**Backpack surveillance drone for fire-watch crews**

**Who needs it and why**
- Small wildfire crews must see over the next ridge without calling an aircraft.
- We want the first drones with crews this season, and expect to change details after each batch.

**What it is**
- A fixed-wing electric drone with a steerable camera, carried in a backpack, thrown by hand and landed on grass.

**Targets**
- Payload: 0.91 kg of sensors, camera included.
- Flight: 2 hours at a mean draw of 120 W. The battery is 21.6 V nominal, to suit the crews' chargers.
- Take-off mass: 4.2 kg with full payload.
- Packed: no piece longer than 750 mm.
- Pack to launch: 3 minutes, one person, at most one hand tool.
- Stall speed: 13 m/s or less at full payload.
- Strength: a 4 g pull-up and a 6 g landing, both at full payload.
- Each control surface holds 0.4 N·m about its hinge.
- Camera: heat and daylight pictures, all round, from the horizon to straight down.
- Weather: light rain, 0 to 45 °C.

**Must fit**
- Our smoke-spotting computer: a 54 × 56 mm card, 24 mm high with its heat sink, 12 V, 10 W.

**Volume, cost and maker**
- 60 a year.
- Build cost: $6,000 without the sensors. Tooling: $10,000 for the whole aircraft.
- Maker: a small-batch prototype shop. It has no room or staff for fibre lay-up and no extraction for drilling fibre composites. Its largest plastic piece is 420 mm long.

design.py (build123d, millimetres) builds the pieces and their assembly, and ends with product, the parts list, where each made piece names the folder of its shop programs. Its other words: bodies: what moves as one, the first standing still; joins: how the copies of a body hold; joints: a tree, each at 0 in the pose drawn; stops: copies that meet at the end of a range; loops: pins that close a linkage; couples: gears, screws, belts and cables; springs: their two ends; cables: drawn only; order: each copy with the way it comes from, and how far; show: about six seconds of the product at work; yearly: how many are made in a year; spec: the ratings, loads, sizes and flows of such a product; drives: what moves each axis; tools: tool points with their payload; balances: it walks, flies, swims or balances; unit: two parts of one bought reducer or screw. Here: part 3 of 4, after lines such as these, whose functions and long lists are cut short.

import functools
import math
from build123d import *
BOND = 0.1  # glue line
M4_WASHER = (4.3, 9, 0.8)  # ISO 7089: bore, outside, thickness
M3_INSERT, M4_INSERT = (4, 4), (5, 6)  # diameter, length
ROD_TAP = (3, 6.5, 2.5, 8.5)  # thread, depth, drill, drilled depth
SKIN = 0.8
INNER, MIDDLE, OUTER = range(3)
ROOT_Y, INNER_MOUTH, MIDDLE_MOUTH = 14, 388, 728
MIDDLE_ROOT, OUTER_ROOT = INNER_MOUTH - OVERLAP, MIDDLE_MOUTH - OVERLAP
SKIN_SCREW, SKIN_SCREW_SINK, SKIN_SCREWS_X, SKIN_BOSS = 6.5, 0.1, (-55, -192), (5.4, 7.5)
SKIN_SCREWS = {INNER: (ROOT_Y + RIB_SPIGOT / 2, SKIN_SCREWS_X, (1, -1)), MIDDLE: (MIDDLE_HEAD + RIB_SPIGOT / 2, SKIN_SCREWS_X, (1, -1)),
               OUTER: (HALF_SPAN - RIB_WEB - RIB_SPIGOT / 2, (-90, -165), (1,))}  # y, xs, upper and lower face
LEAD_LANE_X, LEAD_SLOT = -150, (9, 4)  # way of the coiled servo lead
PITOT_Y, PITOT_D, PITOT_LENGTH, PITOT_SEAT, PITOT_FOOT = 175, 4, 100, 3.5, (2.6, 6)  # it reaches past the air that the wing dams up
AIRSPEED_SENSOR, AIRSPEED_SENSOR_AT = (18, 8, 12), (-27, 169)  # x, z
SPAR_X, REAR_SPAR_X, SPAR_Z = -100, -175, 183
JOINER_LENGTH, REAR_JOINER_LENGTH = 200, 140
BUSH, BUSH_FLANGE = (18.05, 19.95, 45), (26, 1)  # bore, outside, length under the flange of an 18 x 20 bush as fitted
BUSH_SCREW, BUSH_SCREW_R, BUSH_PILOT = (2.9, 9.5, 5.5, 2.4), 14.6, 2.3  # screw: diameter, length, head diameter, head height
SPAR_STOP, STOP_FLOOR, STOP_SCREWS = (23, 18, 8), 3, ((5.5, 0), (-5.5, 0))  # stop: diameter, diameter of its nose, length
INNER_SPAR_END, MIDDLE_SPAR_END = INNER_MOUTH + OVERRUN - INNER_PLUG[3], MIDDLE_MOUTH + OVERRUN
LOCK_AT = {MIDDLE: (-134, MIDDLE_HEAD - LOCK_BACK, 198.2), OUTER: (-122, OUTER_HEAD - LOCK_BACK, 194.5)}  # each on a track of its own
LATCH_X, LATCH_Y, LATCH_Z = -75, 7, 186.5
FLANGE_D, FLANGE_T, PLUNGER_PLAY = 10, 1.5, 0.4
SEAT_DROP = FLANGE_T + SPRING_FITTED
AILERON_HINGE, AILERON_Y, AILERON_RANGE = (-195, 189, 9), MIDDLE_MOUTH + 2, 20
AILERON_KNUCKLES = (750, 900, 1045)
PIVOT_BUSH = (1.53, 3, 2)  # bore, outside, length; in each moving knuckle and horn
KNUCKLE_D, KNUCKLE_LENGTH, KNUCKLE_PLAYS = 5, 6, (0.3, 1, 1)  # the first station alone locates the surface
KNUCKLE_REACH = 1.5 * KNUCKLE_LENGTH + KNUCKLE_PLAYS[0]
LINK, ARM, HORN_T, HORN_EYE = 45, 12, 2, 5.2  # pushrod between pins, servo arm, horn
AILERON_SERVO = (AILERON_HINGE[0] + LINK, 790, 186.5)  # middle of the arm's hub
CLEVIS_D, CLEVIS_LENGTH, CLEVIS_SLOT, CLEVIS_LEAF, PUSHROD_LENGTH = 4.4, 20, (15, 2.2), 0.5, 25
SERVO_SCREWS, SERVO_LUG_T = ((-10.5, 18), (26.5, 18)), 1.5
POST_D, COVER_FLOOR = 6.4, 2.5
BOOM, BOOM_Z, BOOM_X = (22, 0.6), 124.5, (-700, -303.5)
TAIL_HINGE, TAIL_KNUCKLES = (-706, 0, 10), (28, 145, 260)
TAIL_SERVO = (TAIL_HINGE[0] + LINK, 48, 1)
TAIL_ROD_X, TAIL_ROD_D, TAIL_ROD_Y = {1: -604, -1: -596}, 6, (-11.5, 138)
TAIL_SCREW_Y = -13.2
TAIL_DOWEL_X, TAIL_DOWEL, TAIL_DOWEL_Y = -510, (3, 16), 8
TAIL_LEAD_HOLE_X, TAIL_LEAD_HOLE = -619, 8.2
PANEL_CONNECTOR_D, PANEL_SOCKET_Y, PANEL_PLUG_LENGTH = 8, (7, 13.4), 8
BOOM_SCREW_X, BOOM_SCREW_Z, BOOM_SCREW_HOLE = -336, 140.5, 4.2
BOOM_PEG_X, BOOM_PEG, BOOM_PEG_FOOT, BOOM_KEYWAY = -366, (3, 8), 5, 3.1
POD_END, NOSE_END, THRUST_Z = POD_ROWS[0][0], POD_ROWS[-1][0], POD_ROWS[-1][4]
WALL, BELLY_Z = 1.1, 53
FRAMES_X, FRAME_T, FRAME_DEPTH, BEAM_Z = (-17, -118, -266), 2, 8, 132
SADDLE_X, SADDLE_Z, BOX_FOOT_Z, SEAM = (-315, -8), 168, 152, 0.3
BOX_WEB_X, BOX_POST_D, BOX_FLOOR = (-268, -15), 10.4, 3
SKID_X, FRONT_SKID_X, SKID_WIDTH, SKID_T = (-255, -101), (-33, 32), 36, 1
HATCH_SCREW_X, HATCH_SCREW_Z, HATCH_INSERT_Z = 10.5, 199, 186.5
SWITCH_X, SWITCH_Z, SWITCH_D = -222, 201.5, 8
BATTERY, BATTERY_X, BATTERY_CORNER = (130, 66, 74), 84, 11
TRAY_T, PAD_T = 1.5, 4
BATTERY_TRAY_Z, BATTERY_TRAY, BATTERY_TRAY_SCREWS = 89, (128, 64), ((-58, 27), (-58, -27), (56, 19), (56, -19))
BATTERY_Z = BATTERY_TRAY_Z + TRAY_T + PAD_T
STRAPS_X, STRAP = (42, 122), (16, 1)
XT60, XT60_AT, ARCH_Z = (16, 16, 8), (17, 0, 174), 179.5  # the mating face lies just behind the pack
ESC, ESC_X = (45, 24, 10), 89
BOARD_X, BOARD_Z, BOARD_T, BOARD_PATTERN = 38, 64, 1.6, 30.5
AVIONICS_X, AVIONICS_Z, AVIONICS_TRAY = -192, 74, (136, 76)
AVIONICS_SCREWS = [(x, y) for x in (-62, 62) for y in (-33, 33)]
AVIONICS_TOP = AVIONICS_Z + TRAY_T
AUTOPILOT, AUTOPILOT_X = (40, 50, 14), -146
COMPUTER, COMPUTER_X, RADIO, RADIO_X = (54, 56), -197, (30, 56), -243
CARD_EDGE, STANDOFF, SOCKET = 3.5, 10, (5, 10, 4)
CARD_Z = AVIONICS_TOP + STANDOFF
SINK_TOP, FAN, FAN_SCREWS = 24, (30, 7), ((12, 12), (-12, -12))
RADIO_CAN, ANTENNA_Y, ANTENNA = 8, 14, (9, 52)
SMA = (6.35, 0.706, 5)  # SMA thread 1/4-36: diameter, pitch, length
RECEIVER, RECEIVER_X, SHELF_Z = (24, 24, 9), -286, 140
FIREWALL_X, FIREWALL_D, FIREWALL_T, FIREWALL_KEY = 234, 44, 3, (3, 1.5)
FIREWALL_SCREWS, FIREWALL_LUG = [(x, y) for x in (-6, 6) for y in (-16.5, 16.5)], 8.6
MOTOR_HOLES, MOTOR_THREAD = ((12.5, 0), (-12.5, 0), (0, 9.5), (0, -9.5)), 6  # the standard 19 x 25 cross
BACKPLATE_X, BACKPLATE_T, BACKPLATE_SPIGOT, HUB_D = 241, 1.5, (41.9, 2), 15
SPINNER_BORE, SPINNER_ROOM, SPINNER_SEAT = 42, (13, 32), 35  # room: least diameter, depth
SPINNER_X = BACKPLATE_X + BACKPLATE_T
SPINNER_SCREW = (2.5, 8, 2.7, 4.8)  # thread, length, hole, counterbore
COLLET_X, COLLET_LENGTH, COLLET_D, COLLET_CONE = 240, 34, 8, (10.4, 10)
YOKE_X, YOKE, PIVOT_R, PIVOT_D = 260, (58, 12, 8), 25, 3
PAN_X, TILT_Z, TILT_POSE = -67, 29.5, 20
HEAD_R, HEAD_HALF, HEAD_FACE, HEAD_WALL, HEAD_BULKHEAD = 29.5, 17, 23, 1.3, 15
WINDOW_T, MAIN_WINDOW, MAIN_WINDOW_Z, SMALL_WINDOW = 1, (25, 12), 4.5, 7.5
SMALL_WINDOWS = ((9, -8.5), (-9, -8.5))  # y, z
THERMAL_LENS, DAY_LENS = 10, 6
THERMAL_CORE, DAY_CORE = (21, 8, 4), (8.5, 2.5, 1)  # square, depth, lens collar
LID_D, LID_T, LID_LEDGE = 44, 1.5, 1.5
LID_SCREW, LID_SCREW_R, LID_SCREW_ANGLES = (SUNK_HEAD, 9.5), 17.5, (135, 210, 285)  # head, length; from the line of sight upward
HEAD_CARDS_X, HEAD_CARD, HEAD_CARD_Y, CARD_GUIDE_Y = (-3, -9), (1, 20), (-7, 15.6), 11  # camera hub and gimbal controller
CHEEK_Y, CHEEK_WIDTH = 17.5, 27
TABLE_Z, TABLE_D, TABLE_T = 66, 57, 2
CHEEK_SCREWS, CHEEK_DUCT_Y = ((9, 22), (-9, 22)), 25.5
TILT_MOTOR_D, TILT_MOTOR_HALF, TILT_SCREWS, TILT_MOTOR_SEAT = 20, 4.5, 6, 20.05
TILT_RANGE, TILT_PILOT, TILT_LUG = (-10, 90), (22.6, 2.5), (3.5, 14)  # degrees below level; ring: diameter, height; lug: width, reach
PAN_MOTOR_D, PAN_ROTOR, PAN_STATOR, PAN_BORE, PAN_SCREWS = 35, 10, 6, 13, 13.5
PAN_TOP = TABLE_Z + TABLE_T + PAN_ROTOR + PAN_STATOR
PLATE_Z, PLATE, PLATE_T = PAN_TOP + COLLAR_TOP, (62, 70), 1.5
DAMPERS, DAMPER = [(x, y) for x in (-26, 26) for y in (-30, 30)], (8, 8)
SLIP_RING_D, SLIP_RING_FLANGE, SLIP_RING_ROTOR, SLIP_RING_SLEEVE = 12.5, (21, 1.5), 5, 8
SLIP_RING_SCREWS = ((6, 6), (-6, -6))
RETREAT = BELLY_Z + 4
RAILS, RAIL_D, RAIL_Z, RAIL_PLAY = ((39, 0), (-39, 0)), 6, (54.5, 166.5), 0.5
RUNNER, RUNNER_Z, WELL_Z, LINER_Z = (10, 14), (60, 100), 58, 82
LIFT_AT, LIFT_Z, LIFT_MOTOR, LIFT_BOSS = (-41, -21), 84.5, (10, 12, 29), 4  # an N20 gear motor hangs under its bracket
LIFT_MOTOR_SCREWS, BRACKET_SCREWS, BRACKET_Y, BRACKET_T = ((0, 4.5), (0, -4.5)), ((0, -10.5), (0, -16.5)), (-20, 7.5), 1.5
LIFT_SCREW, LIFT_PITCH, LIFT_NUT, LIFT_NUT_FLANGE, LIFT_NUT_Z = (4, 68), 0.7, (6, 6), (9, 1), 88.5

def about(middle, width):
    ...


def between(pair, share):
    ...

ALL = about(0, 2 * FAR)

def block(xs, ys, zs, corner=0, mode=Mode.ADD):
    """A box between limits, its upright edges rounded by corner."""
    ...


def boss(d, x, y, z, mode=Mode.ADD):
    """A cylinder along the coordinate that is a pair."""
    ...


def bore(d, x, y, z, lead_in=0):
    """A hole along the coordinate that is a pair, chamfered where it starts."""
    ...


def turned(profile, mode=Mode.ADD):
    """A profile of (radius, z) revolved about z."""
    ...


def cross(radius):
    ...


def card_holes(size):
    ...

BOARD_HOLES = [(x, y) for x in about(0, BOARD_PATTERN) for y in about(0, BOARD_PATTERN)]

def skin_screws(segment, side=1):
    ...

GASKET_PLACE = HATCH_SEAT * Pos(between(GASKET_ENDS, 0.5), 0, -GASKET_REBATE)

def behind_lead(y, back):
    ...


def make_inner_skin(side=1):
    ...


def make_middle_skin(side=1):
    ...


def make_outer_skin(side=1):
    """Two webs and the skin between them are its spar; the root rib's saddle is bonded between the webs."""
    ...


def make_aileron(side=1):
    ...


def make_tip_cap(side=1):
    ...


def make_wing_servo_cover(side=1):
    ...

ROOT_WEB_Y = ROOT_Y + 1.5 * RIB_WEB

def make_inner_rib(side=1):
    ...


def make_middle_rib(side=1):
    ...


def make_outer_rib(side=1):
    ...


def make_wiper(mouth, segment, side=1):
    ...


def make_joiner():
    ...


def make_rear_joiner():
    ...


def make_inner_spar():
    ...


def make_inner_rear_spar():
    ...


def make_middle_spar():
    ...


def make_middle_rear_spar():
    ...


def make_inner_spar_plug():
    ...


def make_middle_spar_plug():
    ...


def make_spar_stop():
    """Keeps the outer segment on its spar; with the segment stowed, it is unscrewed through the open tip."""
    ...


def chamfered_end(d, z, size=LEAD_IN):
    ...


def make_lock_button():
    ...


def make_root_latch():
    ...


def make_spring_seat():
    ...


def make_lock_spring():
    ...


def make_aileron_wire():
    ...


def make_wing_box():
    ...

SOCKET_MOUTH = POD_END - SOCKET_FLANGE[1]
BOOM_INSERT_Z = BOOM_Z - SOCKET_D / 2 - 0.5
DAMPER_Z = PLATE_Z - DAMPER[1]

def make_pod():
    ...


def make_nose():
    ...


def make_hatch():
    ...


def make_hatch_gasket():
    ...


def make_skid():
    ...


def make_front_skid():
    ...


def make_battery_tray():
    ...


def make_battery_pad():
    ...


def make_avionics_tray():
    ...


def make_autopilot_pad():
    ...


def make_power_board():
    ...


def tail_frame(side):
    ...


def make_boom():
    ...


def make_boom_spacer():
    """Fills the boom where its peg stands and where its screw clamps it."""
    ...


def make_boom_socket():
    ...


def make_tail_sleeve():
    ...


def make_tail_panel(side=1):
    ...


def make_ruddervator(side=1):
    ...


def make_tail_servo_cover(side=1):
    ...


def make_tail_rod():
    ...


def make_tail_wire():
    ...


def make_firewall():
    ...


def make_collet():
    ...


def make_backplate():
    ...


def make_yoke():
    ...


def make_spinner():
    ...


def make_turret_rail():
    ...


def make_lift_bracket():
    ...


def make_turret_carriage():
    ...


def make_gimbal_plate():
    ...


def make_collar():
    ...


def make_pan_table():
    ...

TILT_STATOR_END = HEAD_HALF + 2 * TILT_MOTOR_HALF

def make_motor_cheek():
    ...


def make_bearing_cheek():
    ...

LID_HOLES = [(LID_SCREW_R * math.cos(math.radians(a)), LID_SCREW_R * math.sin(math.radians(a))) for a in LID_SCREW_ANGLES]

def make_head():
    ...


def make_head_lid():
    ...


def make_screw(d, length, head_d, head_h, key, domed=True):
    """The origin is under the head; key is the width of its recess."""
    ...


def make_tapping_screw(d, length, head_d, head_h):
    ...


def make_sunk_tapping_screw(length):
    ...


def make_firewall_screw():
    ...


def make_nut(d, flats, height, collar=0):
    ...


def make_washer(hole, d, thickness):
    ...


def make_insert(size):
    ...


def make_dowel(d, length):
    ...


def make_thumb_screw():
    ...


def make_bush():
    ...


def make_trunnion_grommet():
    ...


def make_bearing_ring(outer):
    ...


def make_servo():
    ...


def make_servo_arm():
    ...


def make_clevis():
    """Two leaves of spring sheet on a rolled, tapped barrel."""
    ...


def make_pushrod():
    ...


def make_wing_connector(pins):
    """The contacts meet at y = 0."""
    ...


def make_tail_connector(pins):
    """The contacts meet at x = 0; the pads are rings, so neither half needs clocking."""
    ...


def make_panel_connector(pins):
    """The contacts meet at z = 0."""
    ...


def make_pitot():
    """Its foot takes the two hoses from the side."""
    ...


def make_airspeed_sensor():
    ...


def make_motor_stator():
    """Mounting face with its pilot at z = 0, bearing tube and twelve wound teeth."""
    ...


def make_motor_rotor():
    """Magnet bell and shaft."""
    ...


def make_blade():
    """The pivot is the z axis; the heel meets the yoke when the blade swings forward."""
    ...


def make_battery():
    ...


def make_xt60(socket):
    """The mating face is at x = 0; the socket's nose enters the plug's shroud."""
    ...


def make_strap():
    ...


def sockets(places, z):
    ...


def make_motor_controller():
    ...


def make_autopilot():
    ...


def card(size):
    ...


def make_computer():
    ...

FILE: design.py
def make_fan():
    size, height = FAN
    with BuildPart() as fan:
        block(about(0, size), about(0, size), (0, height), 3)
        bore(size - 2, 0, 0, ALL)
        boss(size / 2, 0, 0, (0, height))
        with PolarLocations(0, 7):
            block((0, size / 2 - 0.5), about(0, 1), (1, height - 1))
        with Locations(*FAN_SCREWS):
            bore(2.8, 0, 0, ALL)
    return fan.part


def make_radio():
    with BuildPart() as radio:
        card(RADIO)
        block((-13, 7), about(0, 40), (BOARD_T, RADIO_CAN))
        for y in (-ANTENNA_Y, ANTENNA_Y):
            boss(SMA[0], 0, y, (RADIO_CAN, RADIO_CAN + SMA[2]))
        sockets([(11, 0)], BOARD_T)
    return radio.part


def make_antenna():
    d, height = ANTENNA
    with BuildPart() as antenna:
        turned([(0, 0), (d / 2, 0), (d / 2, 12), (d / 3, height - 1), (d / 4, height), (0, height)])
        bore(SMA[0], 0, 0, (0, SMA[2] + 1))
    return antenna.part


def make_receiver():
    with BuildPart() as receiver:
        block(about(0, RECEIVER[0]), about(0, RECEIVER[1]), (0, RECEIVER[2] - 4), 2)
        block(about(0, 18), about(0, 18), (0, RECEIVER[2]), 2)  # patch antenna
    return receiver.part


def make_arming_switch():
    with BuildPart() as switch:
        turned([(0, -14), (SWITCH_D / 2, -14), (SWITCH_D / 2, 0), (5.5, 0), (5, 1.5), (3, 1.5), (3, 3), (0, 3)])
    return switch.part


def make_damper():
    d, height = DAMPER
    with BuildPart() as damper:
        turned([(0, -5), (1.5, -5), (1.5, 0), (d / 2, 0), (d / 2, height), (1.5, height), (1.5, height - 5.5), (0, height - 5.5)])
    return damper.part


def make_gimbal_motor(d, height, rotor, screws, thread, depth, hole=0):
    """Half of a gimbal motor: its mounting face is z = 0, and the rotor's journal runs in the stator's bearings."""
    journal = hole + 4
    with BuildPart() as half:
        boss(d, 0, 0, (0, height - (BOND if rotor else 0)))
        chamfer(half.edges().filter_by(GeomType.CIRCLE), 0.3)
        if rotor:
            boss(journal, 0, 0, (0, height + 3.5))
        else:
            bore(journal + 0.06, 0, 0, (height - 3.6, height))
        with Locations(*screws):
            bore(thread, 0, 0, (0, depth))
        if hole:
            bore(hole, 0, 0, ALL)
    return half.part


def make_slip_ring(rotor):
    with BuildPart() as half:
        if rotor:
            boss(SLIP_RING_ROTOR, 0, 0, (TABLE_Z + 0.5, TABLE_Z + 10))
        else:
            boss(SLIP_RING_D, 0, 0, (TABLE_Z + 4, PLATE_Z + PLATE_T))
            boss(SLIP_RING_FLANGE[0], 0, 0, (PLATE_Z + PLATE_T, PLATE_Z + PLATE_T + SLIP_RING_FLANGE[1]))
            bore(SLIP_RING_ROTOR + BOND, 0, 0, (TABLE_Z, TABLE_Z + 10 + BOND))
            with Locations(*SLIP_RING_SCREWS):
                bore(2.2, 0, 0, ALL)
    return half.part


def make_lift_motor():
    """Mounting face at z = 0."""
    with BuildPart() as motor:
        block(about(0, LIFT_MOTOR[0]), about(0, LIFT_MOTOR[1]), (-LIFT_MOTOR[2], 0), 1)
        boss(LIFT_BOSS, 0, 0, (0, 0.7))
        bore(3.05, 0, 0, (-8, 1))
        with Locations(*LIFT_MOTOR_SCREWS):
            bore(1.6, 0, 0, (-3.2, 0))
    return motor.part


def make_lift_screw():
    with BuildPart() as screw:
        turned([(0, -7.9), (1.5, -7.9), (1.5, 0.8), (LIFT_SCREW[0] / 2, 0.8), *chamfered_end(*LIFT_SCREW)])
    return screw.part


def make_lift_nut():
    with BuildPart() as nut:
        for d, height in (LIFT_NUT, LIFT_NUT_FLANGE):
            boss(d, 0, 0, (0, height))
        bore(LIFT_SCREW[0] + BOND, 0, 0, ALL)
    return nut.part


def make_head_card(face):
    """A small board with its parts on the front (+1) or the back (-1)."""
    with BuildPart() as board:
        block(about(0, HEAD_CARD[0]), HEAD_CARD_Y, about(0, HEAD_CARD[1]))
        block(about(face * 1.25, 2.5), (HEAD_CARD_Y[0], CARD_GUIDE_Y - 1), about(0, HEAD_CARD[1] - 6))
    return board.part


def make_camera(lens, size, depth, stand_off):
    """The lens enters the head's bulkhead up to its collar at x = 0."""
    with BuildPart() as camera:
        boss(lens, (0, HEAD_FACE - WINDOW_T - HEAD_BULKHEAD - 0.5), 0, 0)
        boss(lens + 2, (-stand_off, 0), 0, 0)
        block((-stand_off - depth, -stand_off), about(0, size), about(0, size))
    return camera.part


def make_window(main):
    with BuildPart() as window:
        with BuildSketch(Plane.YZ):
            SlotOverall(*MAIN_WINDOW) if main else Circle(SMALL_WINDOW / 2)
        extrude(amount=WINDOW_T)
    return window.part


# ---------------------------------------------------------------- places

SIDES = {"Left": 1, "Right": -1}
AHEAD, ASTERN, UP, DOWN = (1, 0, 0), (-1, 0, 0), (0, 0, 1), (0, 0, -1)


def pointing(point, way, x_way=None):
    """A place whose z axis points that way."""
    return Location(Plane(point, x_dir=x_way, z_dir=way))


def spanwise(x, y, z=SPAR_Z):
    """Left and right places whose z axes point outboard."""
    return [pointing((x, side * y, z), (0, side, 0), AHEAD) for side in SIDES.values()]


def on_shaft(x):
    return pointing((x, 0, THRUST_Z), AHEAD, (0, 1, 0))


def point(place, *local):
    return [round(v, 3) for v in (place * Pos(*local or (0, 0, 0))).position]


def way(place, *local):
    return [round(v, 6) for v in (place * Pos(*local)).position - place.position]


BOOM_AXIS = Pos(0, 0, BOOM_Z)
TAILS = {side: BOOM_AXIS * tail_frame(side) for side in SIDES.values()}
TURRET = Pos(PAN_X, 0, 0)
HEAD = TURRET * Pos(0, 0, TILT_Z) * Rot(0, TILT_POSE, 0)
LID = HEAD * pointing((0, LID_T - HEAD_HALF, 0), (0, -1, 0), AHEAD)
LIFT = TURRET * Pos(*LIFT_AT, LIFT_Z)
LOCKS = [Pos(x, side * y, z) for x, y, z in LOCK_AT.values() for side in SIDES.values()]
SKIN_FIXINGS = [(segment, side, place) for segment in SKIN_SCREWS for side in SIDES.values() for place in skin_screws(segment, side)]
LATCHES = [Pos(LATCH_X, side * LATCH_Y, LATCH_Z) for side in SIDES.values()]
# The hub of each servo's arm, its side, and whether the arm points up (+1) or down: ailerons, then ruddervators
SERVOS = [(frame * Pos(x, side * y, z), side, arm) for (x, y, z), arm in ((AILERON_SERVO, -1), (TAIL_SERVO, 1))
          for side in SIDES.values() for frame in [TAILS[side] if arm > 0 else Location()]]
CLEVISES = [hub * Pos(x, 0, arm * ARM) * Rot(0, 0, turn) for hub, _, arm in SERVOS for x, turn in ((0, 180), (-LINK, 0))]
# For each control surface, the bushes of its three knuckles and of its horn
PIVOT_BUSHES = [hub * pointing((-LINK, side * y, z), (0, -side, 0)) for hub, side, arm in SERVOS
                for hinge, stations, servo in [(TAIL_HINGE, TAIL_KNUCKLES, TAIL_SERVO) if arm > 0 else (AILERON_HINGE, AILERON_KNUCKLES, AILERON_SERVO)]
                for y, z in [*((at + KNUCKLE_LENGTH / 2 - servo[1], hinge[1] - servo[2]) for at in stations), (HORN_T / 2, arm * ARM)]]
CARD_HOLES = [(at + x, y) for at, size in ((COMPUTER_X, COMPUTER), (RADIO_X, RADIO)) for x, y in card_holes(size)]
TILT_HOLES = [(-TILT_SCREWS, 0), (TILT_SCREWS, 0)]

if __name__ == "__main__":
    m3_screw, m2_screw, tapping_screw = make_screw(3, 6, 5.7, 1.65, 2), make_screw(2, 4, 4, 1.6, 1.5), make_tapping_screw(2.2, 9.5, 4.2, 1.8)
    m3_insert, m4_insert = make_insert(M3_INSERT), make_insert(M4_INSERT)
    skin_screw, pivot_bush = make_sunk_tapping_screw(SKIN_SCREW), make_washer(*PIVOT_BUSH)
    assembly = Compound(children=[
        Location() * make_pod(),  # Pod-1
        Location() * make_nose(),  # Nose-1
        Location() * make_hatch(),  # Hatch-1
        GASKET_PLACE * make_hatch_gasket(),  # Hatch gasket-1
        Pos(HATCH_SCREW_X, 0, HATCH_SCREW_Z) * make_thumb_screw(),  # Hatch screw-1
        Pos(HATCH_SCREW_X, 0, HATCH_INSERT_Z) * m3_insert,  # Nose insert-1
        *[Pos(BOARD_X + x, y, BOARD_Z) * m3_insert for x, y in BOARD_HOLES],  # Nose insert
        Pos(between(SKID_X, 0.5), 0, BELLY_Z - SKID_T) * make_skid(),  # Skid-1
        Pos(between(FRONT_SKID_X, 0.5), 0, BELLY_Z - SKID_T) * make_front_skid(),  # Front skid-1
        *[Pos(x, 0, BOX_FOOT_Z) * m4_insert for x in FRAMES_X],  # Frame insert
        Pos(BOOM_SCREW_X, 0, BOOM_INSERT_Z) * m4_insert,  # Frame insert-4

        Location() * make_wing_box(),  # Wing box-1
        *[Pos(x, 0, BOX_FOOT_Z + BOX_FLOOR) * make_screw(4, 10, 7, 4, 3, False) for x in FRAMES_X],  # Wing box screw
        spanwise(SPAR_X, -JOINER_LENGTH / 2)[0] * make_joiner(),  # Joiner-1
        spanwise(REAR_SPAR_X, -REAR_JOINER_LENGTH / 2)[0] * make_rear_joiner(),  # Rear joiner-1
        *[place * make_root_latch() for place in LATCHES],  # Root latch
        *[Pos(LEAD_LANE_X, side * ROOT_Y, SPAR_Z) * Rot(0, 0, 90 - 90 * side) * make_wing_connector(True) for side in (1, -1)],  # Wing socket
        *[Pos(LEAD_LANE_X, side * ROOT_Y, SPAR_Z) * Rot(0, 0, 90 - 90 * side) * make_wing_connector(False) for side in (1, -1)],  # Wing plug
        Pos(SWITCH_X, 0, SWITCH_Z) * make_arming_switch(),  # Arming switch-1
        pointing((SWITCH_X, 0, SWITCH_Z - BOX_FLOOR), DOWN, AHEAD) * make_nut(SWITCH_D, 13, 4),  # Switch nut-1

        Location() * make_inner_skin(1),  # Left inner skin-1
        Location() * make_inner_skin(-1),  # Right inner skin-1
        Location() * make_middle_skin(1),  # Left middle skin-1
        Location() * make_middle_skin(-1),  # Right middle skin-1
        Location() * make_outer_skin(1),  # Left outer skin-1
        Location() * make_outer_skin(-1),  # Right outer skin-1
        Location() * make_inner_rib(1),  # Left inner rib-1
        Location() * make_inner_rib(-1),  # Right inner rib-1
        Location() * make_middle_rib(1),  # Left middle rib-1
        Location() * make_middle_rib(-1),  # Right middle rib-1
        Location() * make_outer_rib(1),  # Left outer rib-1
        Location() * make_outer_rib(-1),  # Right outer rib-1
        Location() * make_tip_cap(1),  # Left tip cap-1
        Location() * make_tip_cap(-1),  # Right tip cap-1
        Location() * make_aileron(1),  # Left aileron-1
        Location() * make_aileron(-1),  # Right aileron-1
        Location() * make_wing_servo_cover(1),  # Left wing servo cover-1
        Location() * make_wing_servo_cover(-1),  # Right wing servo cover-1
        Location() * make_wiper(INNER_MOUTH, INNER, 1),  # Left inner wiper-1
        Location() * make_wiper(INNER_MOUTH, INNER, -1),  # Right inner wiper-1
        Location() * make_wiper(MIDDLE_MOUTH, MIDDLE, 1),  # Left middle wiper-1
        Location() * make_wiper(MIDDLE_MOUTH, MIDDLE, -1),  # Right middle wiper-1
        *[place * skin_screw for _, _, place in SKIN_FIXINGS],  # Skin screw
        *[place * make_inner_spar() for place in spanwise(SPAR_X, ROOT_Y)],  # Inner spar
        *[place * make_inner_rear_spar() for place in spanwise(REAR_SPAR_X, ROOT_Y)],  # Inner rear spar
        *[place * make_middle_spar() for place in spanwise(SPAR_X, MIDDLE_ROOT)],  # Middle spar
        *[place * make_middle_rear_spar() for place in spanwise(REAR_SPAR_X, MIDDLE_ROOT)],  # Middle rear spar

        *[place * make_bush() for place in spanwise(SPAR_X, MIDDLE_ROOT)],  # Spar bush
        *[place * pointing((x, 0, -BUSH_FLANGE[1]), DOWN) * make_tapping_screw(*BUSH_SCREW) for place in spanwise(SPAR_X, MIDDLE_ROOT) for x in about(0, 2 * BUSH_SCREW_R)],  # Bush screw
        *[place * make_inner_spar_plug() for place in spanwise(SPAR_X, INNER_SPAR_END)],  # Inner spar plug
        *[place * make_middle_spar_plug() for place in spanwise(SPAR_X, MIDDLE_SPAR_END)],  # Middle spar plug
        *[place * make_spar_stop() for place in spanwise(SPAR_X, MIDDLE_SPAR_END)],  # Spar stop
        *[place * Pos(x, y, STOP_FLOOR) * tapping_screw for place in spanwise(SPAR_X, MIDDLE_SPAR_END) for x, y in STOP_SCREWS],  # Stop screw
        *[place * make_lock_button() for place in LOCKS],  # Lock button
        *[place * Pos(0, 0, -SEAT_DROP) * make_lock_spring() for place in LOCKS + LATCHES],  # Lock spring
        *[place * Pos(0, 0, -SEAT_DROP) * make_spring_seat() for place in LOCKS + LATCHES],  # Spring seat
        *[place * make_aileron_wire() for place in spanwise(AILERON_HINGE[0], AILERON_KNUCKLES[0] - KNUCKLE_REACH, AILERON_HINGE[1])],  # Aileron wire
        pointing(behind_lead(PITOT_Y, PITOT_SEAT), AHEAD, UP) * make_pitot(),  # Airspeed probe-1
        Pos(AIRSPEED_SENSOR_AT[0], ROOT_WEB_Y, AIRSPEED_SENSOR_AT[1]) * make_airspeed_sensor(),  # Airspeed sensor-1

        *[hub * Rot(90 - 90 * side, 0, 0) * make_servo() for hub, side, _ in SERVOS],  # Servo
        *[hub * Rot(0, 90 - 90 * arm, 90 - 90 * side) * make_servo_arm() for hub, side, arm in SERVOS],  # Servo arm
        *[hub * Pos(x, side * y, SERVO_LUG_T / 2 + COVER_FLOOR) * tapping_screw for hub, side, _ in SERVOS for x, y in SERVO_SCREWS],  # Servo screw
        *[place * make_clevis() for place in CLEVISES],  # Clevis
        *[place * pivot_bush for place in PIVOT_BUSHES],  # Pivot bush
        *[place * pointing((CLEVIS_LENGTH, 0, 0), AHEAD, (0, 1, 0)) * make_nut(2, 4, 1.6) for place in CLEVISES],  # Clevis lock nut
        *[hub * pointing(((PUSHROD_LENGTH - LINK) / 2, 0, arm * ARM), AHEAD) * make_pushrod() for hub, _, arm in SERVOS],  # Pushrod

        pointing((SOCKET_MOUTH, 0, BOOM_Z), ASTERN, UP) * make_boom_socket(),  # Boom socket-1
        BOOM_AXIS * make_boom(),  # Boom-1
        BOOM_AXIS * make_boom_spacer(),  # Boom spacer-1
        Pos(BOOM_PEG_X, 0, BOOM_Z + BOOM_PEG_FOOT) * make_dowel(*BOOM_PEG),  # Boom peg-1
        Pos(BOOM_SCREW_X, 0, BOOM_SCREW_Z) * make_washer(*M4_WASHER),  # Boom washer-1
        Pos(BOOM_SCREW_X, 0, BOOM_SCREW_Z + M4_WASHER[2]) * make_screw(4, 35, 7, 4, 3, False),  # Boom screw-1
        Pos(BOOM_X[1], 0, BOOM_Z) * make_tail_connector(True),  # Tail socket-1
        Pos(BOOM_X[1], 0, BOOM_Z) * make_tail_connector(False),  # Tail plug-1
        BOOM_AXIS * make_tail_sleeve(),  # Tail sleeve-1
        TAILS[1] * make_tail_panel(1),  # Left tail panel-1
        TAILS[-1] * make_tail_panel(-1),  # Right tail panel-1
        TAILS[1] * make_ruddervator(1),  # Left ruddervator-1
        TAILS[-1] * make_ruddervator(-1),  # Right ruddervator-1
        TAILS[1] * make_tail_servo_cover(1),  # Left tail servo cover-1
        TAILS[-1] * make_tail_servo_cover(-1),  # Right tail servo cover-1
        *[tail * pointing((TAIL_ROD_X[side], side * TAIL_ROD_Y[0], 0), (0, side, 0)) * make_tail_rod() for side, tail in TAILS.items()],  # Tail rod
        *[tail * pointing((TAIL_ROD_X[side], side * TAIL_SCREW_Y, 0), (0, -side, 0)) * m3_screw for side, tail in TAILS.items()],  # Tail screw
        *[tail * place * make_dowel(*TAIL_DOWEL) for tail, place in zip(TAILS.values(), spanwise(TAIL_DOWEL_X, TAIL_DOWEL_Y, 0))],  # Tail dowel
        *[tail * place * make_panel_connector(False) for tail, place in zip(TAILS.values(), spanwise(TAIL_LEAD_HOLE_X, PANEL_SOCKET_Y[1], 0))],  # Panel socket
        *[tail * place * make_panel_connector(True) for tail, place in zip(TAILS.values(), spanwise(TAIL_LEAD_HOLE_X, PANEL_SOCKET_Y[1], 0))],  # Panel plug
        *[tail * place * make_tail_wire() for tail, place in zip(TAILS.values(), spanwise(TAIL_HINGE[0], TAIL_KNUCKLES[0] - KNUCKLE_REACH, 0))],  # Tail wire

        on_shaft(FIREWALL_X) * make_firewall(),  # Firewall-1
        *[on_shaft(NOSE_END) * Pos(x, y) * make_firewall_screw() for x, y in FIREWALL_SCREWS],  # Firewall screw
        on_shaft(FIREWALL_X) * make_motor_stator(),  # Motor stator-1
        on_shaft(FIREWALL_X) * make_motor_rotor(),  # Motor rotor-1
        *[on_shaft(FIREWALL_X + FIREWALL_T) * Pos(x, y) * make_screw(3, 8, 5.7, 1.65, 2) for x, y in MOTOR_HOLES],  # Motor screw
        on_shaft(COLLET_X) * make_collet(),  # Collet-1
        on_shaft(BACKPLATE_X) * make_backplate(),  # Backplate-1
        on_shaft(YOKE_X) * make_yoke(),  # Yoke-1
        on_shaft(YOKE_X + YOKE[2] / 2) * make_nut(COLLET_D, 13, 6.8, 2.4),  # Propeller nut-1
        on_shaft(SPINNER_X) * make_spinner(),  # Spinner-1
        on_shaft(SPINNER_X + SPINNER_SEAT) * make_screw(*SPINNER_SCREW[:2], 4.5, 2.5, 2, False),  # Spinner screw-1
        *[Pos(YOKE_X, side * PIVOT_R, THRUST_Z) * Rot(90 - 90 * side, 0, 0) * make_blade() for side in (1, -1)],  # Propeller blade
        *[pointing((YOKE_X, side * PIVOT_R, THRUST_Z + side * YOKE[1] / 2), (0, 0, side)) * make_screw(PIVOT_D, 18, 5.7, 1.65, 2) for side in (1, -1)],  # Pivot bolt
        *[pointing((YOKE_X, side * PIVOT_R, THRUST_Z - side * YOKE[1] / 2), (0, 0, -side)) * make_nut(PIVOT_D, 5.5, 2.4, 1.6) for side in (1, -1)],  # Pivot nut

        Pos(BATTERY_X, 0, BATTERY_TRAY_Z) * make_battery_tray(),  # Battery tray-1
        *[Pos(BATTERY_X + x, y, BATTERY_TRAY_Z + TRAY_T) * tapping_screw for x, y in BATTERY_TRAY_SCREWS],  # Tray screw
        Pos(BATTERY_X, 0, BATTERY_TRAY_Z + TRAY_T) * make_battery_pad(),  # Battery pad-1
        Pos(BATTERY_X, 0, BATTERY_Z) * make_battery(),  # Battery-1
        Pos(XT60_AT) * make_xt60(False),  # Battery plug-1
        Pos(XT60_AT) * make_xt60(True),  # Battery socket-1
        *[Pos(x, 0, BATTERY_TRAY_Z) * make_strap() for x in STRAPS_X],  # Strap
        Pos(ESC_X, 0, BATTERY_TRAY_Z) * make_motor_controller(),  # Motor controller-1
        Pos(BOARD_X, 0, BOARD_Z) * make_power_board(),  # Power board-1
        *[Pos(BOARD_X + x, y, BOARD_Z + BOARD_T) * m3_screw for x, y in BOARD_HOLES],  # Board screw
        Pos(AVIONICS_X, 0, AVIONICS_Z) * make_avionics_tray(),  # Avionics tray-1
        *[Pos(AVIONICS_X + x, y, AVIONICS_TOP) * tapping_screw for x, y in AVIONICS_SCREWS],  # Tray screw
        Pos(AUTOPILOT_X, 0, AVIONICS_TOP) * make_autopilot_pad(),  # Autopilot pad-1
        Pos(AUTOPILOT_X, 0, AVIONICS_TOP + PAD_T) * make_autopilot(),  # Autopilot-1
        *[Pos(x, y, AVIONICS_TOP) * make_nut(3, 5.5, STANDOFF) for x, y in CARD_HOLES],  # Standoff
        *[pointing((x, y, AVIONICS_Z), DOWN) * m3_screw for x, y in CARD_HOLES],  # Standoff screw
        *[Pos(x, y, CARD_Z + BOARD_T) * m3_screw for x, y in CARD_HOLES],  # Card screw
        Pos(COMPUTER_X, 0, CARD_Z) * make_computer(),  # Computer-1
        Pos(COMPUTER_X, 0, CARD_Z + SINK_TOP) * make_fan(),  # Fan-1
        *[Pos(COMPUTER_X + x, y, CARD_Z + SINK_TOP + FAN[1]) * make_screw(2.5, 12, 4.5, 2.5, 2, False) for x, y in FAN_SCREWS],  # Fan screw
        Pos(RADIO_X, 0, CARD_Z) * make_radio(),  # Radio-1
        *[Pos(RADIO_X, y, CARD_Z + RADIO_CAN) * make_antenna() for y in (-ANTENNA_Y, ANTENNA_Y)],  # Antenna
        Pos(RECEIVER_X, 0, SHELF_Z) * make_receiver(),  # Satellite receiver-1

        *[TURRET * pointing((x, y, RAIL_Z[1]), DOWN) * make_turret_rail() for x, y in RAILS],  # Turret rail
        LIFT * make_lift_bracket(),  # Lift bracket-1
        LIFT * make_lift_motor(),  # Lift motor-1
        LIFT * make_lift_screw(),  # Lift screw-1
        TURRET * Pos(*LIFT_AT, LIFT_NUT_Z) * make_lift_nut(),  # Lift nut-1
        *[LIFT * Pos(x, y, BRACKET_T) * make_screw(1.6, 4, 3.2, 1.3, 1.2) for x, y in LIFT_MOTOR_SCREWS],  # Lift motor screw
        *[LIFT * Pos(x, y, BRACKET_T) * tapping_screw for x, y in BRACKET_SCREWS],  # Bracket screw
        TURRET * make_turret_carriage(),  # Turret carriage-1
        *[TURRET * Pos(x, y, DAMPER_Z) * m3_insert for x, y in DAMPERS],  # Damper insert
        *[TURRET * Pos(x, y, DAMPER_Z) * make_damper() for x, y in DAMPERS],  # Damper
        *[TURRET * Pos(x, y, PLATE_Z + PLATE_T) * m3_screw for x, y in DAMPERS],  # Damper screw
        TURRET * Pos(0, 0, PLATE_Z) * make_gimbal_plate(),  # Gimbal plate-1
        TURRET * make_collar(),  # Collar-1
        TURRET * pointing((0, 0, PAN_TOP), DOWN, AHEAD) * make_gimbal_motor(PAN_MOTOR_D, PAN_STATOR, False, cross(PAN_SCREWS), 3, 4, PAN_BORE),  # Pan stator-1
        TURRET * Pos(0, 0, TABLE_Z + TABLE_T) * make_gimbal_motor(PAN_MOTOR_D, PAN_ROTOR, True, cross(PAN_SCREWS), 3, 5, PAN_BORE),  # Pan rotor-1
        *[TURRET * Pos(x, y, PLATE_Z + PLATE_T) * m3_screw for x, y in cross(PAN_SCREWS)],  # Pan stator screw
        *[TURRET * pointing((x, y, TABLE_Z), DOWN) * m3_screw for x, y in cross(PAN_SCREWS)],  # Pan rotor screw
        TURRET * make_slip_ring(False),  # Slip ring-1
        TURRET * make_slip_ring(True),  # Slip ring rotor-1
        *[TURRET * Pos(x, y, PLATE_Z + PLATE_T + SLIP_RING_FLANGE[1]) * m2_screw for x, y in SLIP_RING_SCREWS],  # Slip ring screw
        TURRET * Pos(0, 0, TABLE_Z) * make_washer(SLIP_RING_ROTOR, SLIP_RING_SLEEVE, 3),  # Slip ring sleeve-1
        TURRET * Pos(0, 0, TABLE_Z) * make_pan_table(),  # Pan table-1
        TURRET * make_motor_cheek(),  # Motor cheek-1
        TURRET * Rot(0, 0, 180) * make_bearing_cheek(),  # Bearing cheek-1
        *[TURRET * Pos(x, side * y, TABLE_Z + TABLE_T) * tapping_screw for side in (1, -1) for x, y in CHEEK_SCREWS],  # Cheek screw
        TURRET * pointing((0, TILT_STATOR_END, TILT_Z), (0, -1, 0), AHEAD) * make_gimbal_motor(TILT_MOTOR_D, TILT_MOTOR_HALF, False, TILT_HOLES, 2, 3.5),  # Tilt stator-1
        HEAD * pointing((0, HEAD_HALF, 0), (0, 1, 0), AHEAD) * make_gimbal_motor(TILT_MOTOR_D, TILT_MOTOR_HALF, True, TILT_HOLES, 2, 3.5),  # Tilt rotor-1
        *[TURRET * pointing((x, TILT_STATOR_END + HEAD_WALL, TILT_Z), (0, 1, 0)) * m2_screw for x, _ in TILT_HOLES],  # Tilt stator screw
        *[HEAD * pointing((x, HEAD_HALF - HEAD_WALL, 0), (0, -1, 0)) * m2_screw for x, _ in TILT_HOLES],  # Tilt rotor screw
        HEAD * pointing((0, -CHEEK_Y, 0), (0, -1, 0)) * make_bearing_ring(True),  # Tilt bearing outer-1
        HEAD * pointing((0, -CHEEK_Y, 0), (0, -1, 0)) * make_bearing_ring(False),  # Tilt bearing inner-1
        HEAD * make_head(),  # Head-1
        LID * make_head_lid(),  # Head lid-1
        *[LID * Pos(x, y, LID_T) * make_sunk_tapping_screw(LID_SCREW[1]) for x, y in LID_HOLES],  # Lid screw
        LID * make_trunnion_grommet(),  # Trunnion grommet-1
        HEAD * Pos(HEAD_BULKHEAD, 0, MAIN_WINDOW_Z) * make_camera(THERMAL_LENS, *THERMAL_CORE),  # Thermal camera-1
        *[HEAD * Pos(HEAD_BULKHEAD, y, z) * make_camera(DAY_LENS, *DAY_CORE) for y, z in SMALL_WINDOWS],  # Daylight camera
        HEAD * Pos(HEAD_CARDS_X[0], 0) * make_head_card(1),  # Camera hub-1
        HEAD * Pos(HEAD_CARDS_X[1], 0) * make_head_card(-1),  # Gimbal controller-1
        HEAD * Pos(HEAD_FACE - WINDOW_T, 0, MAIN_WINDOW_Z) * make_window(True),  # Thermal window-1
        *[HEAD * Pos(HEAD_FACE - WINDOW_T, y, z) * make_window(False) for y, z in SMALL_WINDOWS],  # Daylight window
    ])


# ---------------------------------------------------------------- product

def copies(name, last, first=1):
    return [f"{name}-{k}" for k in range(first, last + 1)]


def made(material, finish, *names):
    return {name: {"folder": name.lower().replace(" ", "_"), "material": material, "finish": finish} for name in names}


def bought(what, grams, finish, **more):
    return {"bought": what, "grams": grams, "finish": finish, **more}


def tapped(d, pitch, places, z0, z1, male=False):
    return [{"male": male, "d": d, "pitch": pitch, "from": [x, y, z0], "to": [x, y, z1]} for x, y in places]


def pair(*names):
    return [f"{hand} {name}" for name in names for hand in SIDES]


def put(what, source=UP, travel=200, **more):
    return {"put": [what] if isinstance(what, str) else what, **({} if "path" in more else {"from": source, "travel": travel}), **more}


def group(name, first, *steps):
    return {"group": name, "steps": [{"put": [first] if isinstance(first, str) else first}, *steps]}


def cable(d, colour, *route):
    """A cable along straight legs with rounded corners; a name in the route is the body of the points after it."""
    body, corners, through = "frame", [], []
    for item in route:
        if isinstance(item, str):
            body = item
        else:
            corners.append((body, Vector(*item)))
    legs = [b - a for (_, a), (_, b) in zip(corners, corners[1:])]
    for (body, corner), before, after in zip(corners, [legs[0], *legs], [*legs, legs[-1]]):
        setback = 3.3 * d * math.tan(math.radians(before.get_angle(after)) / 2)
        for leg, reach in ((before, -setback), (after, setback)) if setback > 0.3 else ((after, 0),):
            through.append([body, [round(v, 2) for v in corner + leg.normalized() * reach], [round(v, 4) for v in leg.normalized()]])
    return {"d": d, "finish": f"{colour} rubber", "through": through}


def slack_cable(d, colour, fixed, moving):
    """A cable that hangs free between a run on the frame and a run on the turret's carriage."""
    first, second = cable(d, colour, *fixed), cable(d, colour, "carriage", *moving)
    return {**first, "through": first["through"] + second["through"]}


AIRFRAME, SILVER = "#d6d0d8 paint", "#c9c9d1 paint"
SERVO = "thin wing servo 30 x 30 x 10, 7.4 V 1 A, 0.6 N m, 400 deg/s, metal gears 300:1, ball bearing, potentiometer, with arm"
MOTOR = "brushless outrunner motor 35 x 46, 450 rpm/V, 22 V 700 W, two shielded ball bearings"
PAN_MOTOR = "hollow-shaft gimbal motor 35 x 16, 12 V 4 W, paired bearings, Hall encoder and driver"
TILT_MOTOR = "gimbal motor 20 x 9, 12 V 2 W, paired bearings, Hall encoder and driver"
SLIP_RING = "capsule slip ring 12.5 mm, 12 ways with a USB 2 pair, 2 A"
LIFT_UNIT = "N20 gear motor with M4 lead screw and flanged nut, 7.4 V 0.7 A, 500 rpm, 0.02 N m, encoder and driver"
CARBON_TUBES = {"Joiner": ("16 x 14", 14), "Rear joiner": ("8 x 6", 4.2), "Inner spar": ("18 x 16", 28), "Inner rear spar": ("9 x 8", 6.1),
                "Middle spar": ("21 x 20", 18), "Middle rear spar": ("10 x 9", 9.3)}  # stock size, grams

pieces = {
    **made("PA12", AIRFRAME, "Pod", "Nose", "Hatch", "Wing box", "Tail sleeve",
           *pair("inner skin", "middle skin", "outer skin", "tip cap", "aileron", "wing servo cover", "tail panel", "ruddervator", "tail servo cover")),
    **made("PA12", "light grey plastic", "Turret carriage", "Boom spacer", "Inner spar plug", "Middle spar plug", "Spar stop", *pair("inner rib", "middle rib", "outer rib")),
    **made("PA12", SILVER, "Head", "Motor cheek", "Bearing cheek"),
    **made("PA12", "dark grey paint", "Collar"),
    **made("aluminium 7075-T6", "hard anodised aluminium", "Turret rail"),
    **made("aluminium 7075-T6", "black paint", "Boom"),
    **made("aluminium 7075-T6", "aluminium", "Tail rod", "Collet", "Yoke"),
    **made("aluminium 6061-T6", "aluminium", "Boom socket", "Firewall", "Backplate", "Gimbal plate", "Pan table", "Head lid", "Spring seat", "Root latch", "Lift bracket"),
    **made("aluminium 6061-T6", "polished aluminium", "Spinner"),
    **made("stainless steel 303", "stainless steel", "Lock button"),
    **made("stainless spring steel 301", "stainless steel", "Lock spring", "Aileron wire", "Tail wire"),
    **made("phenolic laminate", "#3c4038 plastic", "Battery tray", "Avionics tray"),
    **made("foam", "black foam", "Hatch gasket", "Battery pad", "Autopilot pad"),
    **made("PC", "#d6d0d8 plastic", "Skid", "Front skid"),
    **made("FR4", "green plastic", "Power board"),
    **{name: {"bought": "ISO7380 M3x6"} for name in ("Board screw", "Standoff screw", "Card screw", "Damper screw", "Pan stator screw", "Pan rotor screw")},
    **{name: {"bought": "TAPPING 2.2x9.5"} for name in ("Tray screw", "Cheek screw", "Servo screw", "Stop screw", "Bracket screw")},
    **{name: {"bought": "ISO7045 M2x4"} for name in ("Tilt stator screw", "Tilt rotor screw", "Slip ring screw")},
    **{name: {"bought": "INSERT M3x4"} for name in ("Nose insert", "Damper insert")},
    **{name: {"bought": "BEARING 688"} for name in ("Tilt bearing outer", "Tilt bearing inner")},
    **{name: bought("self-adhesive felt tape 6 x 0.8", 0.4, "grey felt", material="felt") for name in pair("inner wiper", "middle wiper")},
    **{name: bought(f"roll-wrapped carbon tube {size}, ground outside, cut to length", grams, "#26262b plastic", material="carbon fibre") for name, (size, grams) in CARBON_TUBES.items()},
    "Motor screw": {"bought": "ISO7380 M3x8"},
    "Firewall screw": {"bought": "ISO10642 M3x6"},
    "Bush screw": {"bought": "TAPPING 2.9x9.5"},
    "Lift motor screw": {"bought": "ISO7045 M1.6x4"},
    "Tail screw": {"bought": "ISO7380 M3x6", "finish": "blackened steel"},
    "Lid screw": bought("countersunk tapping screw ISO 7050 2.2 x 9.5", 0.2, "stainless steel", material="stainless steel 304",
                        threads=tapped(2.2, -0.8, [(0, 0)], -LID_T, -LID_SCREW[1], True)),
    "Skin screw": bought("countersunk tapping screw ISO 7050 2.2 x 6.5", 0.15, "stainless steel", material="stainless steel 304",
                         threads=tapped(2.2, -0.8, [(0, 0)], -SKIN, -SKIN_SCREW, True)),
    "Boom washer": {"bought": "ISO7089 M4"},
    "Switch nut": {"bought": "ISO4035 M8x0.75"},
    "Frame insert": {"bought": "INSERT M4x6"},
    "Wing box screw": {"bought": "ISO4762 M4x10"},
    "Boom screw": {"bought": "ISO4762 M4x35"},  # with a nylon locking patch
    "Spinner screw": {"bought": "ISO4762 M2.5x8"},
    "Propeller nut": {"bought": "ISO10511 M8x1"},
    "Pivot bolt": bought("propeller blade bolt M3 x 18, class 12.9, plain shank 11", 1.2, "blackened steel", threads=tapped(PIVOT_D, 0.5, [(0, 0)], -11, -18, True)),
    "Pivot nut": {"bought": "ISO10511 M3"},
    "Boom peg": {"bought": "ISO2338 3x8"},
    "Clevis lock nut": {"bought": "ISO4032 M2"},
    "Tail dowel": {"bought": "ISO2338 3x16"},
    "Pushrod": {"bought": "ROD M2x25"},
    "Hatch screw": bought("high knurled thumb screw DIN 464 M3 x 16", 4, "stainless steel", material="stainless steel 304", threads=tapped(3, 0.5, [(0, 0)], 0, -16, True)),
    "Standoff": bought("aluminium hexagon spacer M3 x 10", 0.55, "aluminium", material="aluminium 6061-T6", threads=tapped(3, 0.5, [(0, 0)], STANDOFF, 0)),
    "Clevis": bought("model aircraft snap clevis M2, spring clip with its own 1.5 pin", 0.8, "stainless steel", material="stainless spring steel 301", flexible=True,
                     threads=[{"male": False, "d": 2, "pitch": 0.4, "from": [CLEVIS_LENGTH, 0, 0], "to": [CLEVIS_SLOT[0], 0, 0]}]),
    "Pivot bush": bought("bronze plain bush 1.5 x 3 x 2", 0.1, "bronze"),
    "Spar bush": bought("flanged acetal bush 18 x 20 x 46", 4, "dark grey plastic", material="acetal"),
    "Servo": bought(SERVO, 21, "#b3202a paint"),
    "Servo arm": bought(SERVO, 1, "white plastic"),
    "Wing socket": bought("spring-pin connector, 6 ways, 3 A, 2 mm stroke", 1.5, "green plastic"),  # its pins are drawn three quarters pressed, all others half
    "Wing plug": bought("pad connector for spring pins, 6 ways, 3 A", 1.2, "green plastic"),
    "Tail socket": bought("round spring-pin connector, 6 ways, 3 A, 2 mm stroke", 3, "black plastic"),
    "Tail plug": bought("round connector with ring pads, 6 ways, 3 A", 3, "red plastic"),
    "Panel plug": bought("round spring-pin connector 8 mm, 3 ways, 3 A, 2 mm stroke", 0.7, "black plastic"),
    "Panel socket": bought("round pad connector 8 mm, 3 ways, 3 A", 0.6, "black plastic"),
    "Arming switch": bought("sealed latching push-button switch 8 mm, 30 V 0.1 A", 3, "red plastic", threads=tapped(SWITCH_D, 0.75, [(0, 0)], 0, -14, True)),
    "Airspeed probe": bought("pitot-static tube 4 mm, 100 long, with side nipples", 3.5, "aluminium"),
    "Airspeed sensor": bought("digital differential pressure sensor, 5 V", 2.5, "black plastic"),
    "Motor stator": bought(MOTOR, 95, "#c8691e paint", threads=tapped(3, 0.5, MOTOR_HOLES, 0, -MOTOR_THREAD)),
    "Motor rotor": bought(MOTOR, 70, "stainless steel"),
    "Propeller blade": bought("folding propeller blade 13 x 8, carbon-filled nylon, 8 mm root", 8, "#26262b plastic", material="PA6-GF30"),
    "Motor controller": bought("sensorless speed controller with brake and current limit, 26 V 40 A", 32, "#2a4f9a paint"),
    "Battery": bought("lithium-ion battery pack 6S3P 21700, 21.6 V 13.5 Ah, with protection, 40 A fuse, thermistor, pigtail and webbing pull loop", 1290, "blue plastic"),
    "Battery plug": bought("XT60 plug, 60 A", 4, "yellow plastic"),
    "Battery socket": bought("XT60 socket, 60 A", 4, "yellow plastic"),
    "Strap": bought("hook-and-loop strap 16 x 350", 3, "black fabric", material="fabric"),
    "Autopilot": bought("autopilot with inertial sensors and barometer, 5 V 2.5 W", 34, "dark grey plastic"),
    "Computer": bought("vision computer with heat sink, 12 V 10 W", 85, "black paint", threads=tapped(2.5, 0.45, FAN_SCREWS, SINK_TOP, SINK_TOP - 7)),
    "Fan": bought("fan 30 x 30 x 7, 12 V 0.6 W", 6, "black plastic"),
    "Fan screw": {"bought": "ISO4762 M2.5x12"},
    "Radio": bought("data and video radio, 12 V 5 W", 26, "stainless steel",
                    threads=tapped(*SMA[:2], [(0, -ANTENNA_Y), (0, ANTENNA_Y)], RADIO_CAN, RADIO_CAN + SMA[2], True)),
    "Antenna": bought("stub antenna, SMA", 5, "black plastic", threads=tapped(*SMA[:2], [(0, 0)], 0, SMA[2] + 1)),
    "Satellite receiver": bought("satellite positioning and compass module, 5 V 0.2 W", 12, "#c9b48a plastic"),
    "Damper": bought("rubber bobbin mount 8 x 8, M3 stud and socket", 1.5, "black rubber",
                     threads=tapped(3, 0.5, [(0, 0)], 0, -5, True) + tapped(3, 0.5, [(0, 0)], DAMPER[1], DAMPER[1] - 5.5)),
    "Pan stator": bought(PAN_MOTOR, 20, "black paint", threads=tapped(3, 0.5, cross(PAN_SCREWS), 0, 4)),
    "Pan rotor": bought(PAN_MOTOR, 21, "dark grey paint", threads=tapped(3, 0.5, cross(PAN_SCREWS), 0, 5)),
    "Tilt stator": bought(TILT_MOTOR, 6, "black paint", threads=tapped(2, 0.4, TILT_HOLES, 0, 3.5)),
    "Tilt rotor": bought(TILT_MOTOR, 6, "dark grey paint", threads=tapped(2, 0.4, TILT_HOLES, 0, 3.5)),
    "Slip ring": bought(SLIP_RING, 5, "black plastic"),
    "Slip ring rotor": bought(SLIP_RING, 1, "black plastic"),
    "Slip ring sleeve": bought("silicone tube 4 x 8, 3 long", 0.1, "black rubber", material="silicone"),  # turns the rotor and lets it float; drawn as squeezed between rotor and table
    "Lift motor": bought(LIFT_UNIT, 12, "stainless steel", threads=tapped(1.6, 0.35, LIFT_MOTOR_SCREWS, 0, -3.2)),
    "Lift screw": bought(LIFT_UNIT, 6, "stainless steel"),
    "Lift nut": bought(LIFT_UNIT, 1, "brass"),
    "Camera hub": bought("USB 2 hub module 23 x 20 for three cameras, with 12 V to 5 V regulator, 0.4 W", 2.5, "green plastic"),
    "Gimbal controller": bought("two-axis gimbal controller module 23 x 20 with gyros and accelerometers, 5 V 0.3 W", 2.5, "green plastic"),
    "Trunnion grommet": bought("silicone cable sleeve 4.5 x 5.5", 0.1, "black rubber", material="silicone"),  # drawn as squeezed into its bore
    "Thermal camera": bought("thermal camera core 21 x 21 with lens, USB, 5 V 0.6 W", 11, "black paint"),
    "Daylight camera": bought("daylight camera module 8.5 x 8.5, USB, 5 V 0.3 W", 1, "black plastic"),
    "Thermal window": bought("germanium window 25 x 12 x 1", 1.4, "#45454d paint", material="glass"),
    "Daylight window": bought("coated glass window 7.5 x 1", 0.1, "#15151a plastic", material="glass"),
}
pieces["Tail rod"]["threads"] = tapped(ROD_TAP[0], 0.5, [(0, 0)], 0, ROD_TAP[1])
pieces["Firewall"]["threads"] = tapped(3, 0.5, FIREWALL_SCREWS, FIREWALL_T, 0)
pieces["Gimbal plate"]["threads"] = tapped(2, 0.4, SLIP_RING_SCREWS, PLATE_T, 0)

bodies = {
    "frame": [],
    "propeller": ["Motor rotor-1", "Collet-1", "Backplate-1", "Yoke-1", "Propeller nut-1", "Spinner-1", "Spinner screw-1", *copies("Pivot bolt", 2), *copies("Pivot nut", 2)],
    "carriage": ["Turret carriage-1", "Gimbal plate-1", "Collar-1", "Pan stator-1", "Slip ring-1", "Lift nut-1", *copies("Slip ring screw", 2),
                 *copies("Damper insert", 4), *copies("Damper", 4), *copies("Damper screw", 4), *copies("Pan stator screw", 4)],
    "lift screw": ["Lift screw-1"],
    "fork": ["Pan table-1", "Pan rotor-1", "Slip ring rotor-1", "Slip ring sleeve-1", "Motor cheek-1", "Bearing cheek-1", "Tilt stator-1", "Tilt bearing outer-1",
             *copies("Pan rotor screw", 4), *copies("Cheek screw", 4), *copies("Tilt stator screw", 2)],
    "head": ["Head-1", "Head lid-1", "Trunnion grommet-1", "Tilt rotor-1", "Tilt bearing inner-1", "Thermal camera-1", "Thermal window-1", "Camera hub-1", "Gimbal controller-1",
             *copies("Tilt rotor screw", 2), *copies("Lid screw", 3), *copies("Daylight camera", 2), *copies("Daylight window", 2)],
}
bonded = [
    # Self-adhesive or on double-sided tape, so that they peel off for changing
    ("Skid-1", "Pod-1"), ("Front skid-1", "Pod-1"), ("Front skid-1", "Nose-1"), ("Satellite receiver-1", "Pod-1"), ("Hatch gasket-1", "Nose-1"),
    ("Battery pad-1", "Battery tray-1"), ("Motor controller-1", "Battery tray-1"), ("Autopilot pad-1", "Avionics tray-1"), ("Autopilot-1", "Autopilot pad-1"),
    ("Airspeed sensor-1", "Left inner rib-1"),
    # Bonded for good
    ("Nose-1", "Pod-1"), ("Boom socket-1", "Pod-1"), ("Tail socket-1", "Boom socket-1"), ("Battery plug-1", "Nose-1"), ("Tail sleeve-1", "Boom-1"), ("Tail plug-1", "Boom-1"),
    ("Airspeed probe-1", "Left inner skin-1"), ("Lift nut-1", "Turret carriage-1"), ("Tilt bearing outer-1", "Bearing cheek-1"),
    *[(name, "Wing box-1") for name in ("Joiner-1", "Rear joiner-1", *copies("Wing socket", 2))],
    ("Boom spacer-1", "Boom-1"), ("Boom peg-1", "Boom spacer-1"), *[(name, "Pod-1") for name in copies("Turret rail", 2)],
    *[(name, "Head-1") for name in ("Thermal camera-1", "Thermal window-1", "Camera hub-1", "Gimbal controller-1", *copies("Daylight camera", 2), *copies("Daylight window", 2))],
]
pressed = [
    ("Tilt bearing inner-1", "Head lid-1"), ("Trunnion grommet-1", "Head lid-1"), ("Slip ring sleeve-1", "Pan table-1"), ("Slip ring rotor-1", "Slip ring sleeve-1"),
    ("Battery socket-1", "Battery plug-1"),  # held by its sprung contacts and pulled by hand
    # The inserts are knurled and melted in
    *[(name, "Nose-1") for name in copies("Nose insert", 5)],
    *[(name, "Pod-1") for name in copies("Frame insert", 4)],
    *[(name, "Turret carriage-1") for name in copies("Damper insert", 4)],
]
joints = [
    {"name": "propeller", "type": "hinge", "on": "frame", "moves": "propeller", "at": [FIREWALL_X, 0, THRUST_Z], "axis": AHEAD},
    {"name": "turret retreat", "type": "slide", "on": "frame", "moves": "carriage", "at": point(TURRET, *RAILS[0], between(RUNNER_Z, 0.5)), "axis": UP, "range": [0, RETREAT]},
    {"name": "lift screw", "type": "hinge", "on": "frame", "moves": "lift screw", "at": point(LIFT), "axis": UP},
    {"name": "pan", "type": "hinge", "on": "carriage", "moves": "fork", "at": [PAN_X, 0, PAN_TOP - PAN_STATOR], "axis": UP},
    {"name": "tilt", "type": "hinge", "on": "fork", "moves": "head", "at": point(HEAD), "axis": [0, -1, 0], "range": [TILT_POSE - down for down in TILT_RANGE[::-1]]},
]
drives = [
    {"joint": "propeller", "by": ["Motor stator-1", "Motor rotor-1"], "rated": 0.45, "peak": 0.61, "speed": 9500 * 6},
    {"joint": "turret retreat", "by": ["Lift motor-1", "Lift screw-1"], "rated": 14, "peak": 36, "speed": 5.8},
    {"joint": "pan", "by": ["Pan stator-1", "Pan rotor-1"], "rated": 0.04, "peak": 0.08, "speed": 120},
    {"joint": "tilt", "by": ["Tilt stator-1", "Tilt rotor-1"], "rated": 0.012, "peak": 0.025, "speed": 120},
]
stops = [{"joint": "turret retreat", "at": at, "between": ["Turret carriage-1", other]} for at, other in ((0, "Pod-1"), (RETREAT, "Wing box-1"))]
stops += [{"joint": "tilt", "at": TILT_POSE - down, "between": ["Head-1", "Motor cheek-1"]} for down in TILT_RANGE]
springs = []
bench = []


def plunger(name, copy, number, housing, on, place, travel):
    """Lists a sprung button as a body on its slide, and gives the steps that load it from below."""
    spring, seat = f"Lock spring-{number}", f"Spring seat-{number}"
    bodies[name] = [copy]
    bodies[on] += [spring, seat]
    bonded.append((seat, housing))
    joints.append({"name": name, "type": "slide", "on": on, "moves": name, "at": point(place), "axis": DOWN, "range": [0, travel]})
    stops.extend([{"joint": name, "at": 0, "between": [copy, housing]}, {"joint": name, "at": travel, "between": [copy, seat]}])
    springs.append({"copy": spring, "from": [on, point(place, 0, 0, -SEAT_DROP)], "to": [name, point(place, 0, 0, -FLANGE_T)]})
    return [put(piece, DOWN, 60) for piece in (copy, spring, seat)]

def control(name, number, on, panel, cover, wire, hinge_rise, throws):
    """Lists a control surface with its servo and four-bar linkage, and gives the steps that fit them to the panel."""
    hub, side, arm = SERVOS[number - 1]
    surface, servo, rod = f"{name.capitalize()}-1", [f"Servo-{number}", f"Servo arm-{number}"], f"Pushrod-{number}"
    clevises, nuts, screws = (copies(piece, 2 * number, 2 * number - 1) for piece in ("Clevis", "Clevis lock nut", "Servo screw"))
    bushes = copies("Pivot bush", 4 * number, 4 * number - 3)
    axis, outboard, above = way(hub, 0, 1, 0), way(hub, 0, side, 0), way(hub, *UP)
    bodies[on] += [panel, cover, wire, servo[0], *screws]
    bodies.update({name: [surface, *bushes], f"{name} arm": servo[1:], f"{name} rod": [rod, *clevises, *nuts]})
    bonded.extend([(wire, panel), *((bush, surface) for bush in bushes)])
    joints.extend([
        {"name": name, "type": "hinge", "on": on, "moves": name, "at": point(hub, -LINK, 0, hinge_rise), "axis": axis, "range": throws},
        {"name": f"{name} servo", "type": "hinge", "on": on, "moves": f"{name} arm", "at": point(hub), "axis": axis},
        {"name": f"{name} clevis", "type": "hinge", "on": f"{name} arm", "moves": f"{name} rod", "at": point(hub, 0, 0, arm * ARM), "axis": axis},
    ])
    loops.append({"between": [f"{name} rod", name], "at": point(hub, -LINK, 0, arm * ARM), "axis": axis})
    lever = abs(arm * ARM - hinge_rise) / ARM
    drives.append({"joint": name, "by": servo, "rated": round(0.4 * lever, 2), "peak": round(0.6 * lever, 2), "speed": round(400 / lever)})
    bench.extend([group(f"{name} link", rod, *[put(piece, end, 30) for ends in (nuts, clevises) for piece, end in zip(ends, (AHEAD, ASTERN))]),
                  group(f"bushed {name}", surface, put(bushes, path=[way(hub, 0, side * 3, 0), [20, 0, 0]]))])
    hinging = [put(f"@bushed {name}", ASTERN, 100), put(wire, outboard, 400)]
    closing = [put(cover, above, 50), put(screws, above, 50)]
    if arm < 0:  # the linkage lies inside: it is drawn up through the bay and clipped to the arm before the servo is lowered
        return [put(f"@{name} link", ASTERN, 150), put(servo, above, 50), *hinging, *closing]
    return [*hinging, put(servo, above, 50), *closing, put(f"@{name} link", above, 50)]


def skin_fixing(body, segment, side):
    """Lists the screws that hold a skin on its rib or tip cap, and gives the steps that drive them."""
    screws = [(f"Skin screw-{k}", place) for k, (*where, place) in enumerate(SKIN_FIXINGS, 1) if where == [segment, side]]
    bodies[body] += [screw for screw, _ in screws]
    return [put(screw, way(place, *UP), 20) for screw, place in screws]


loops, latch_steps, socket_steps, tail_steps = [], [], [], []
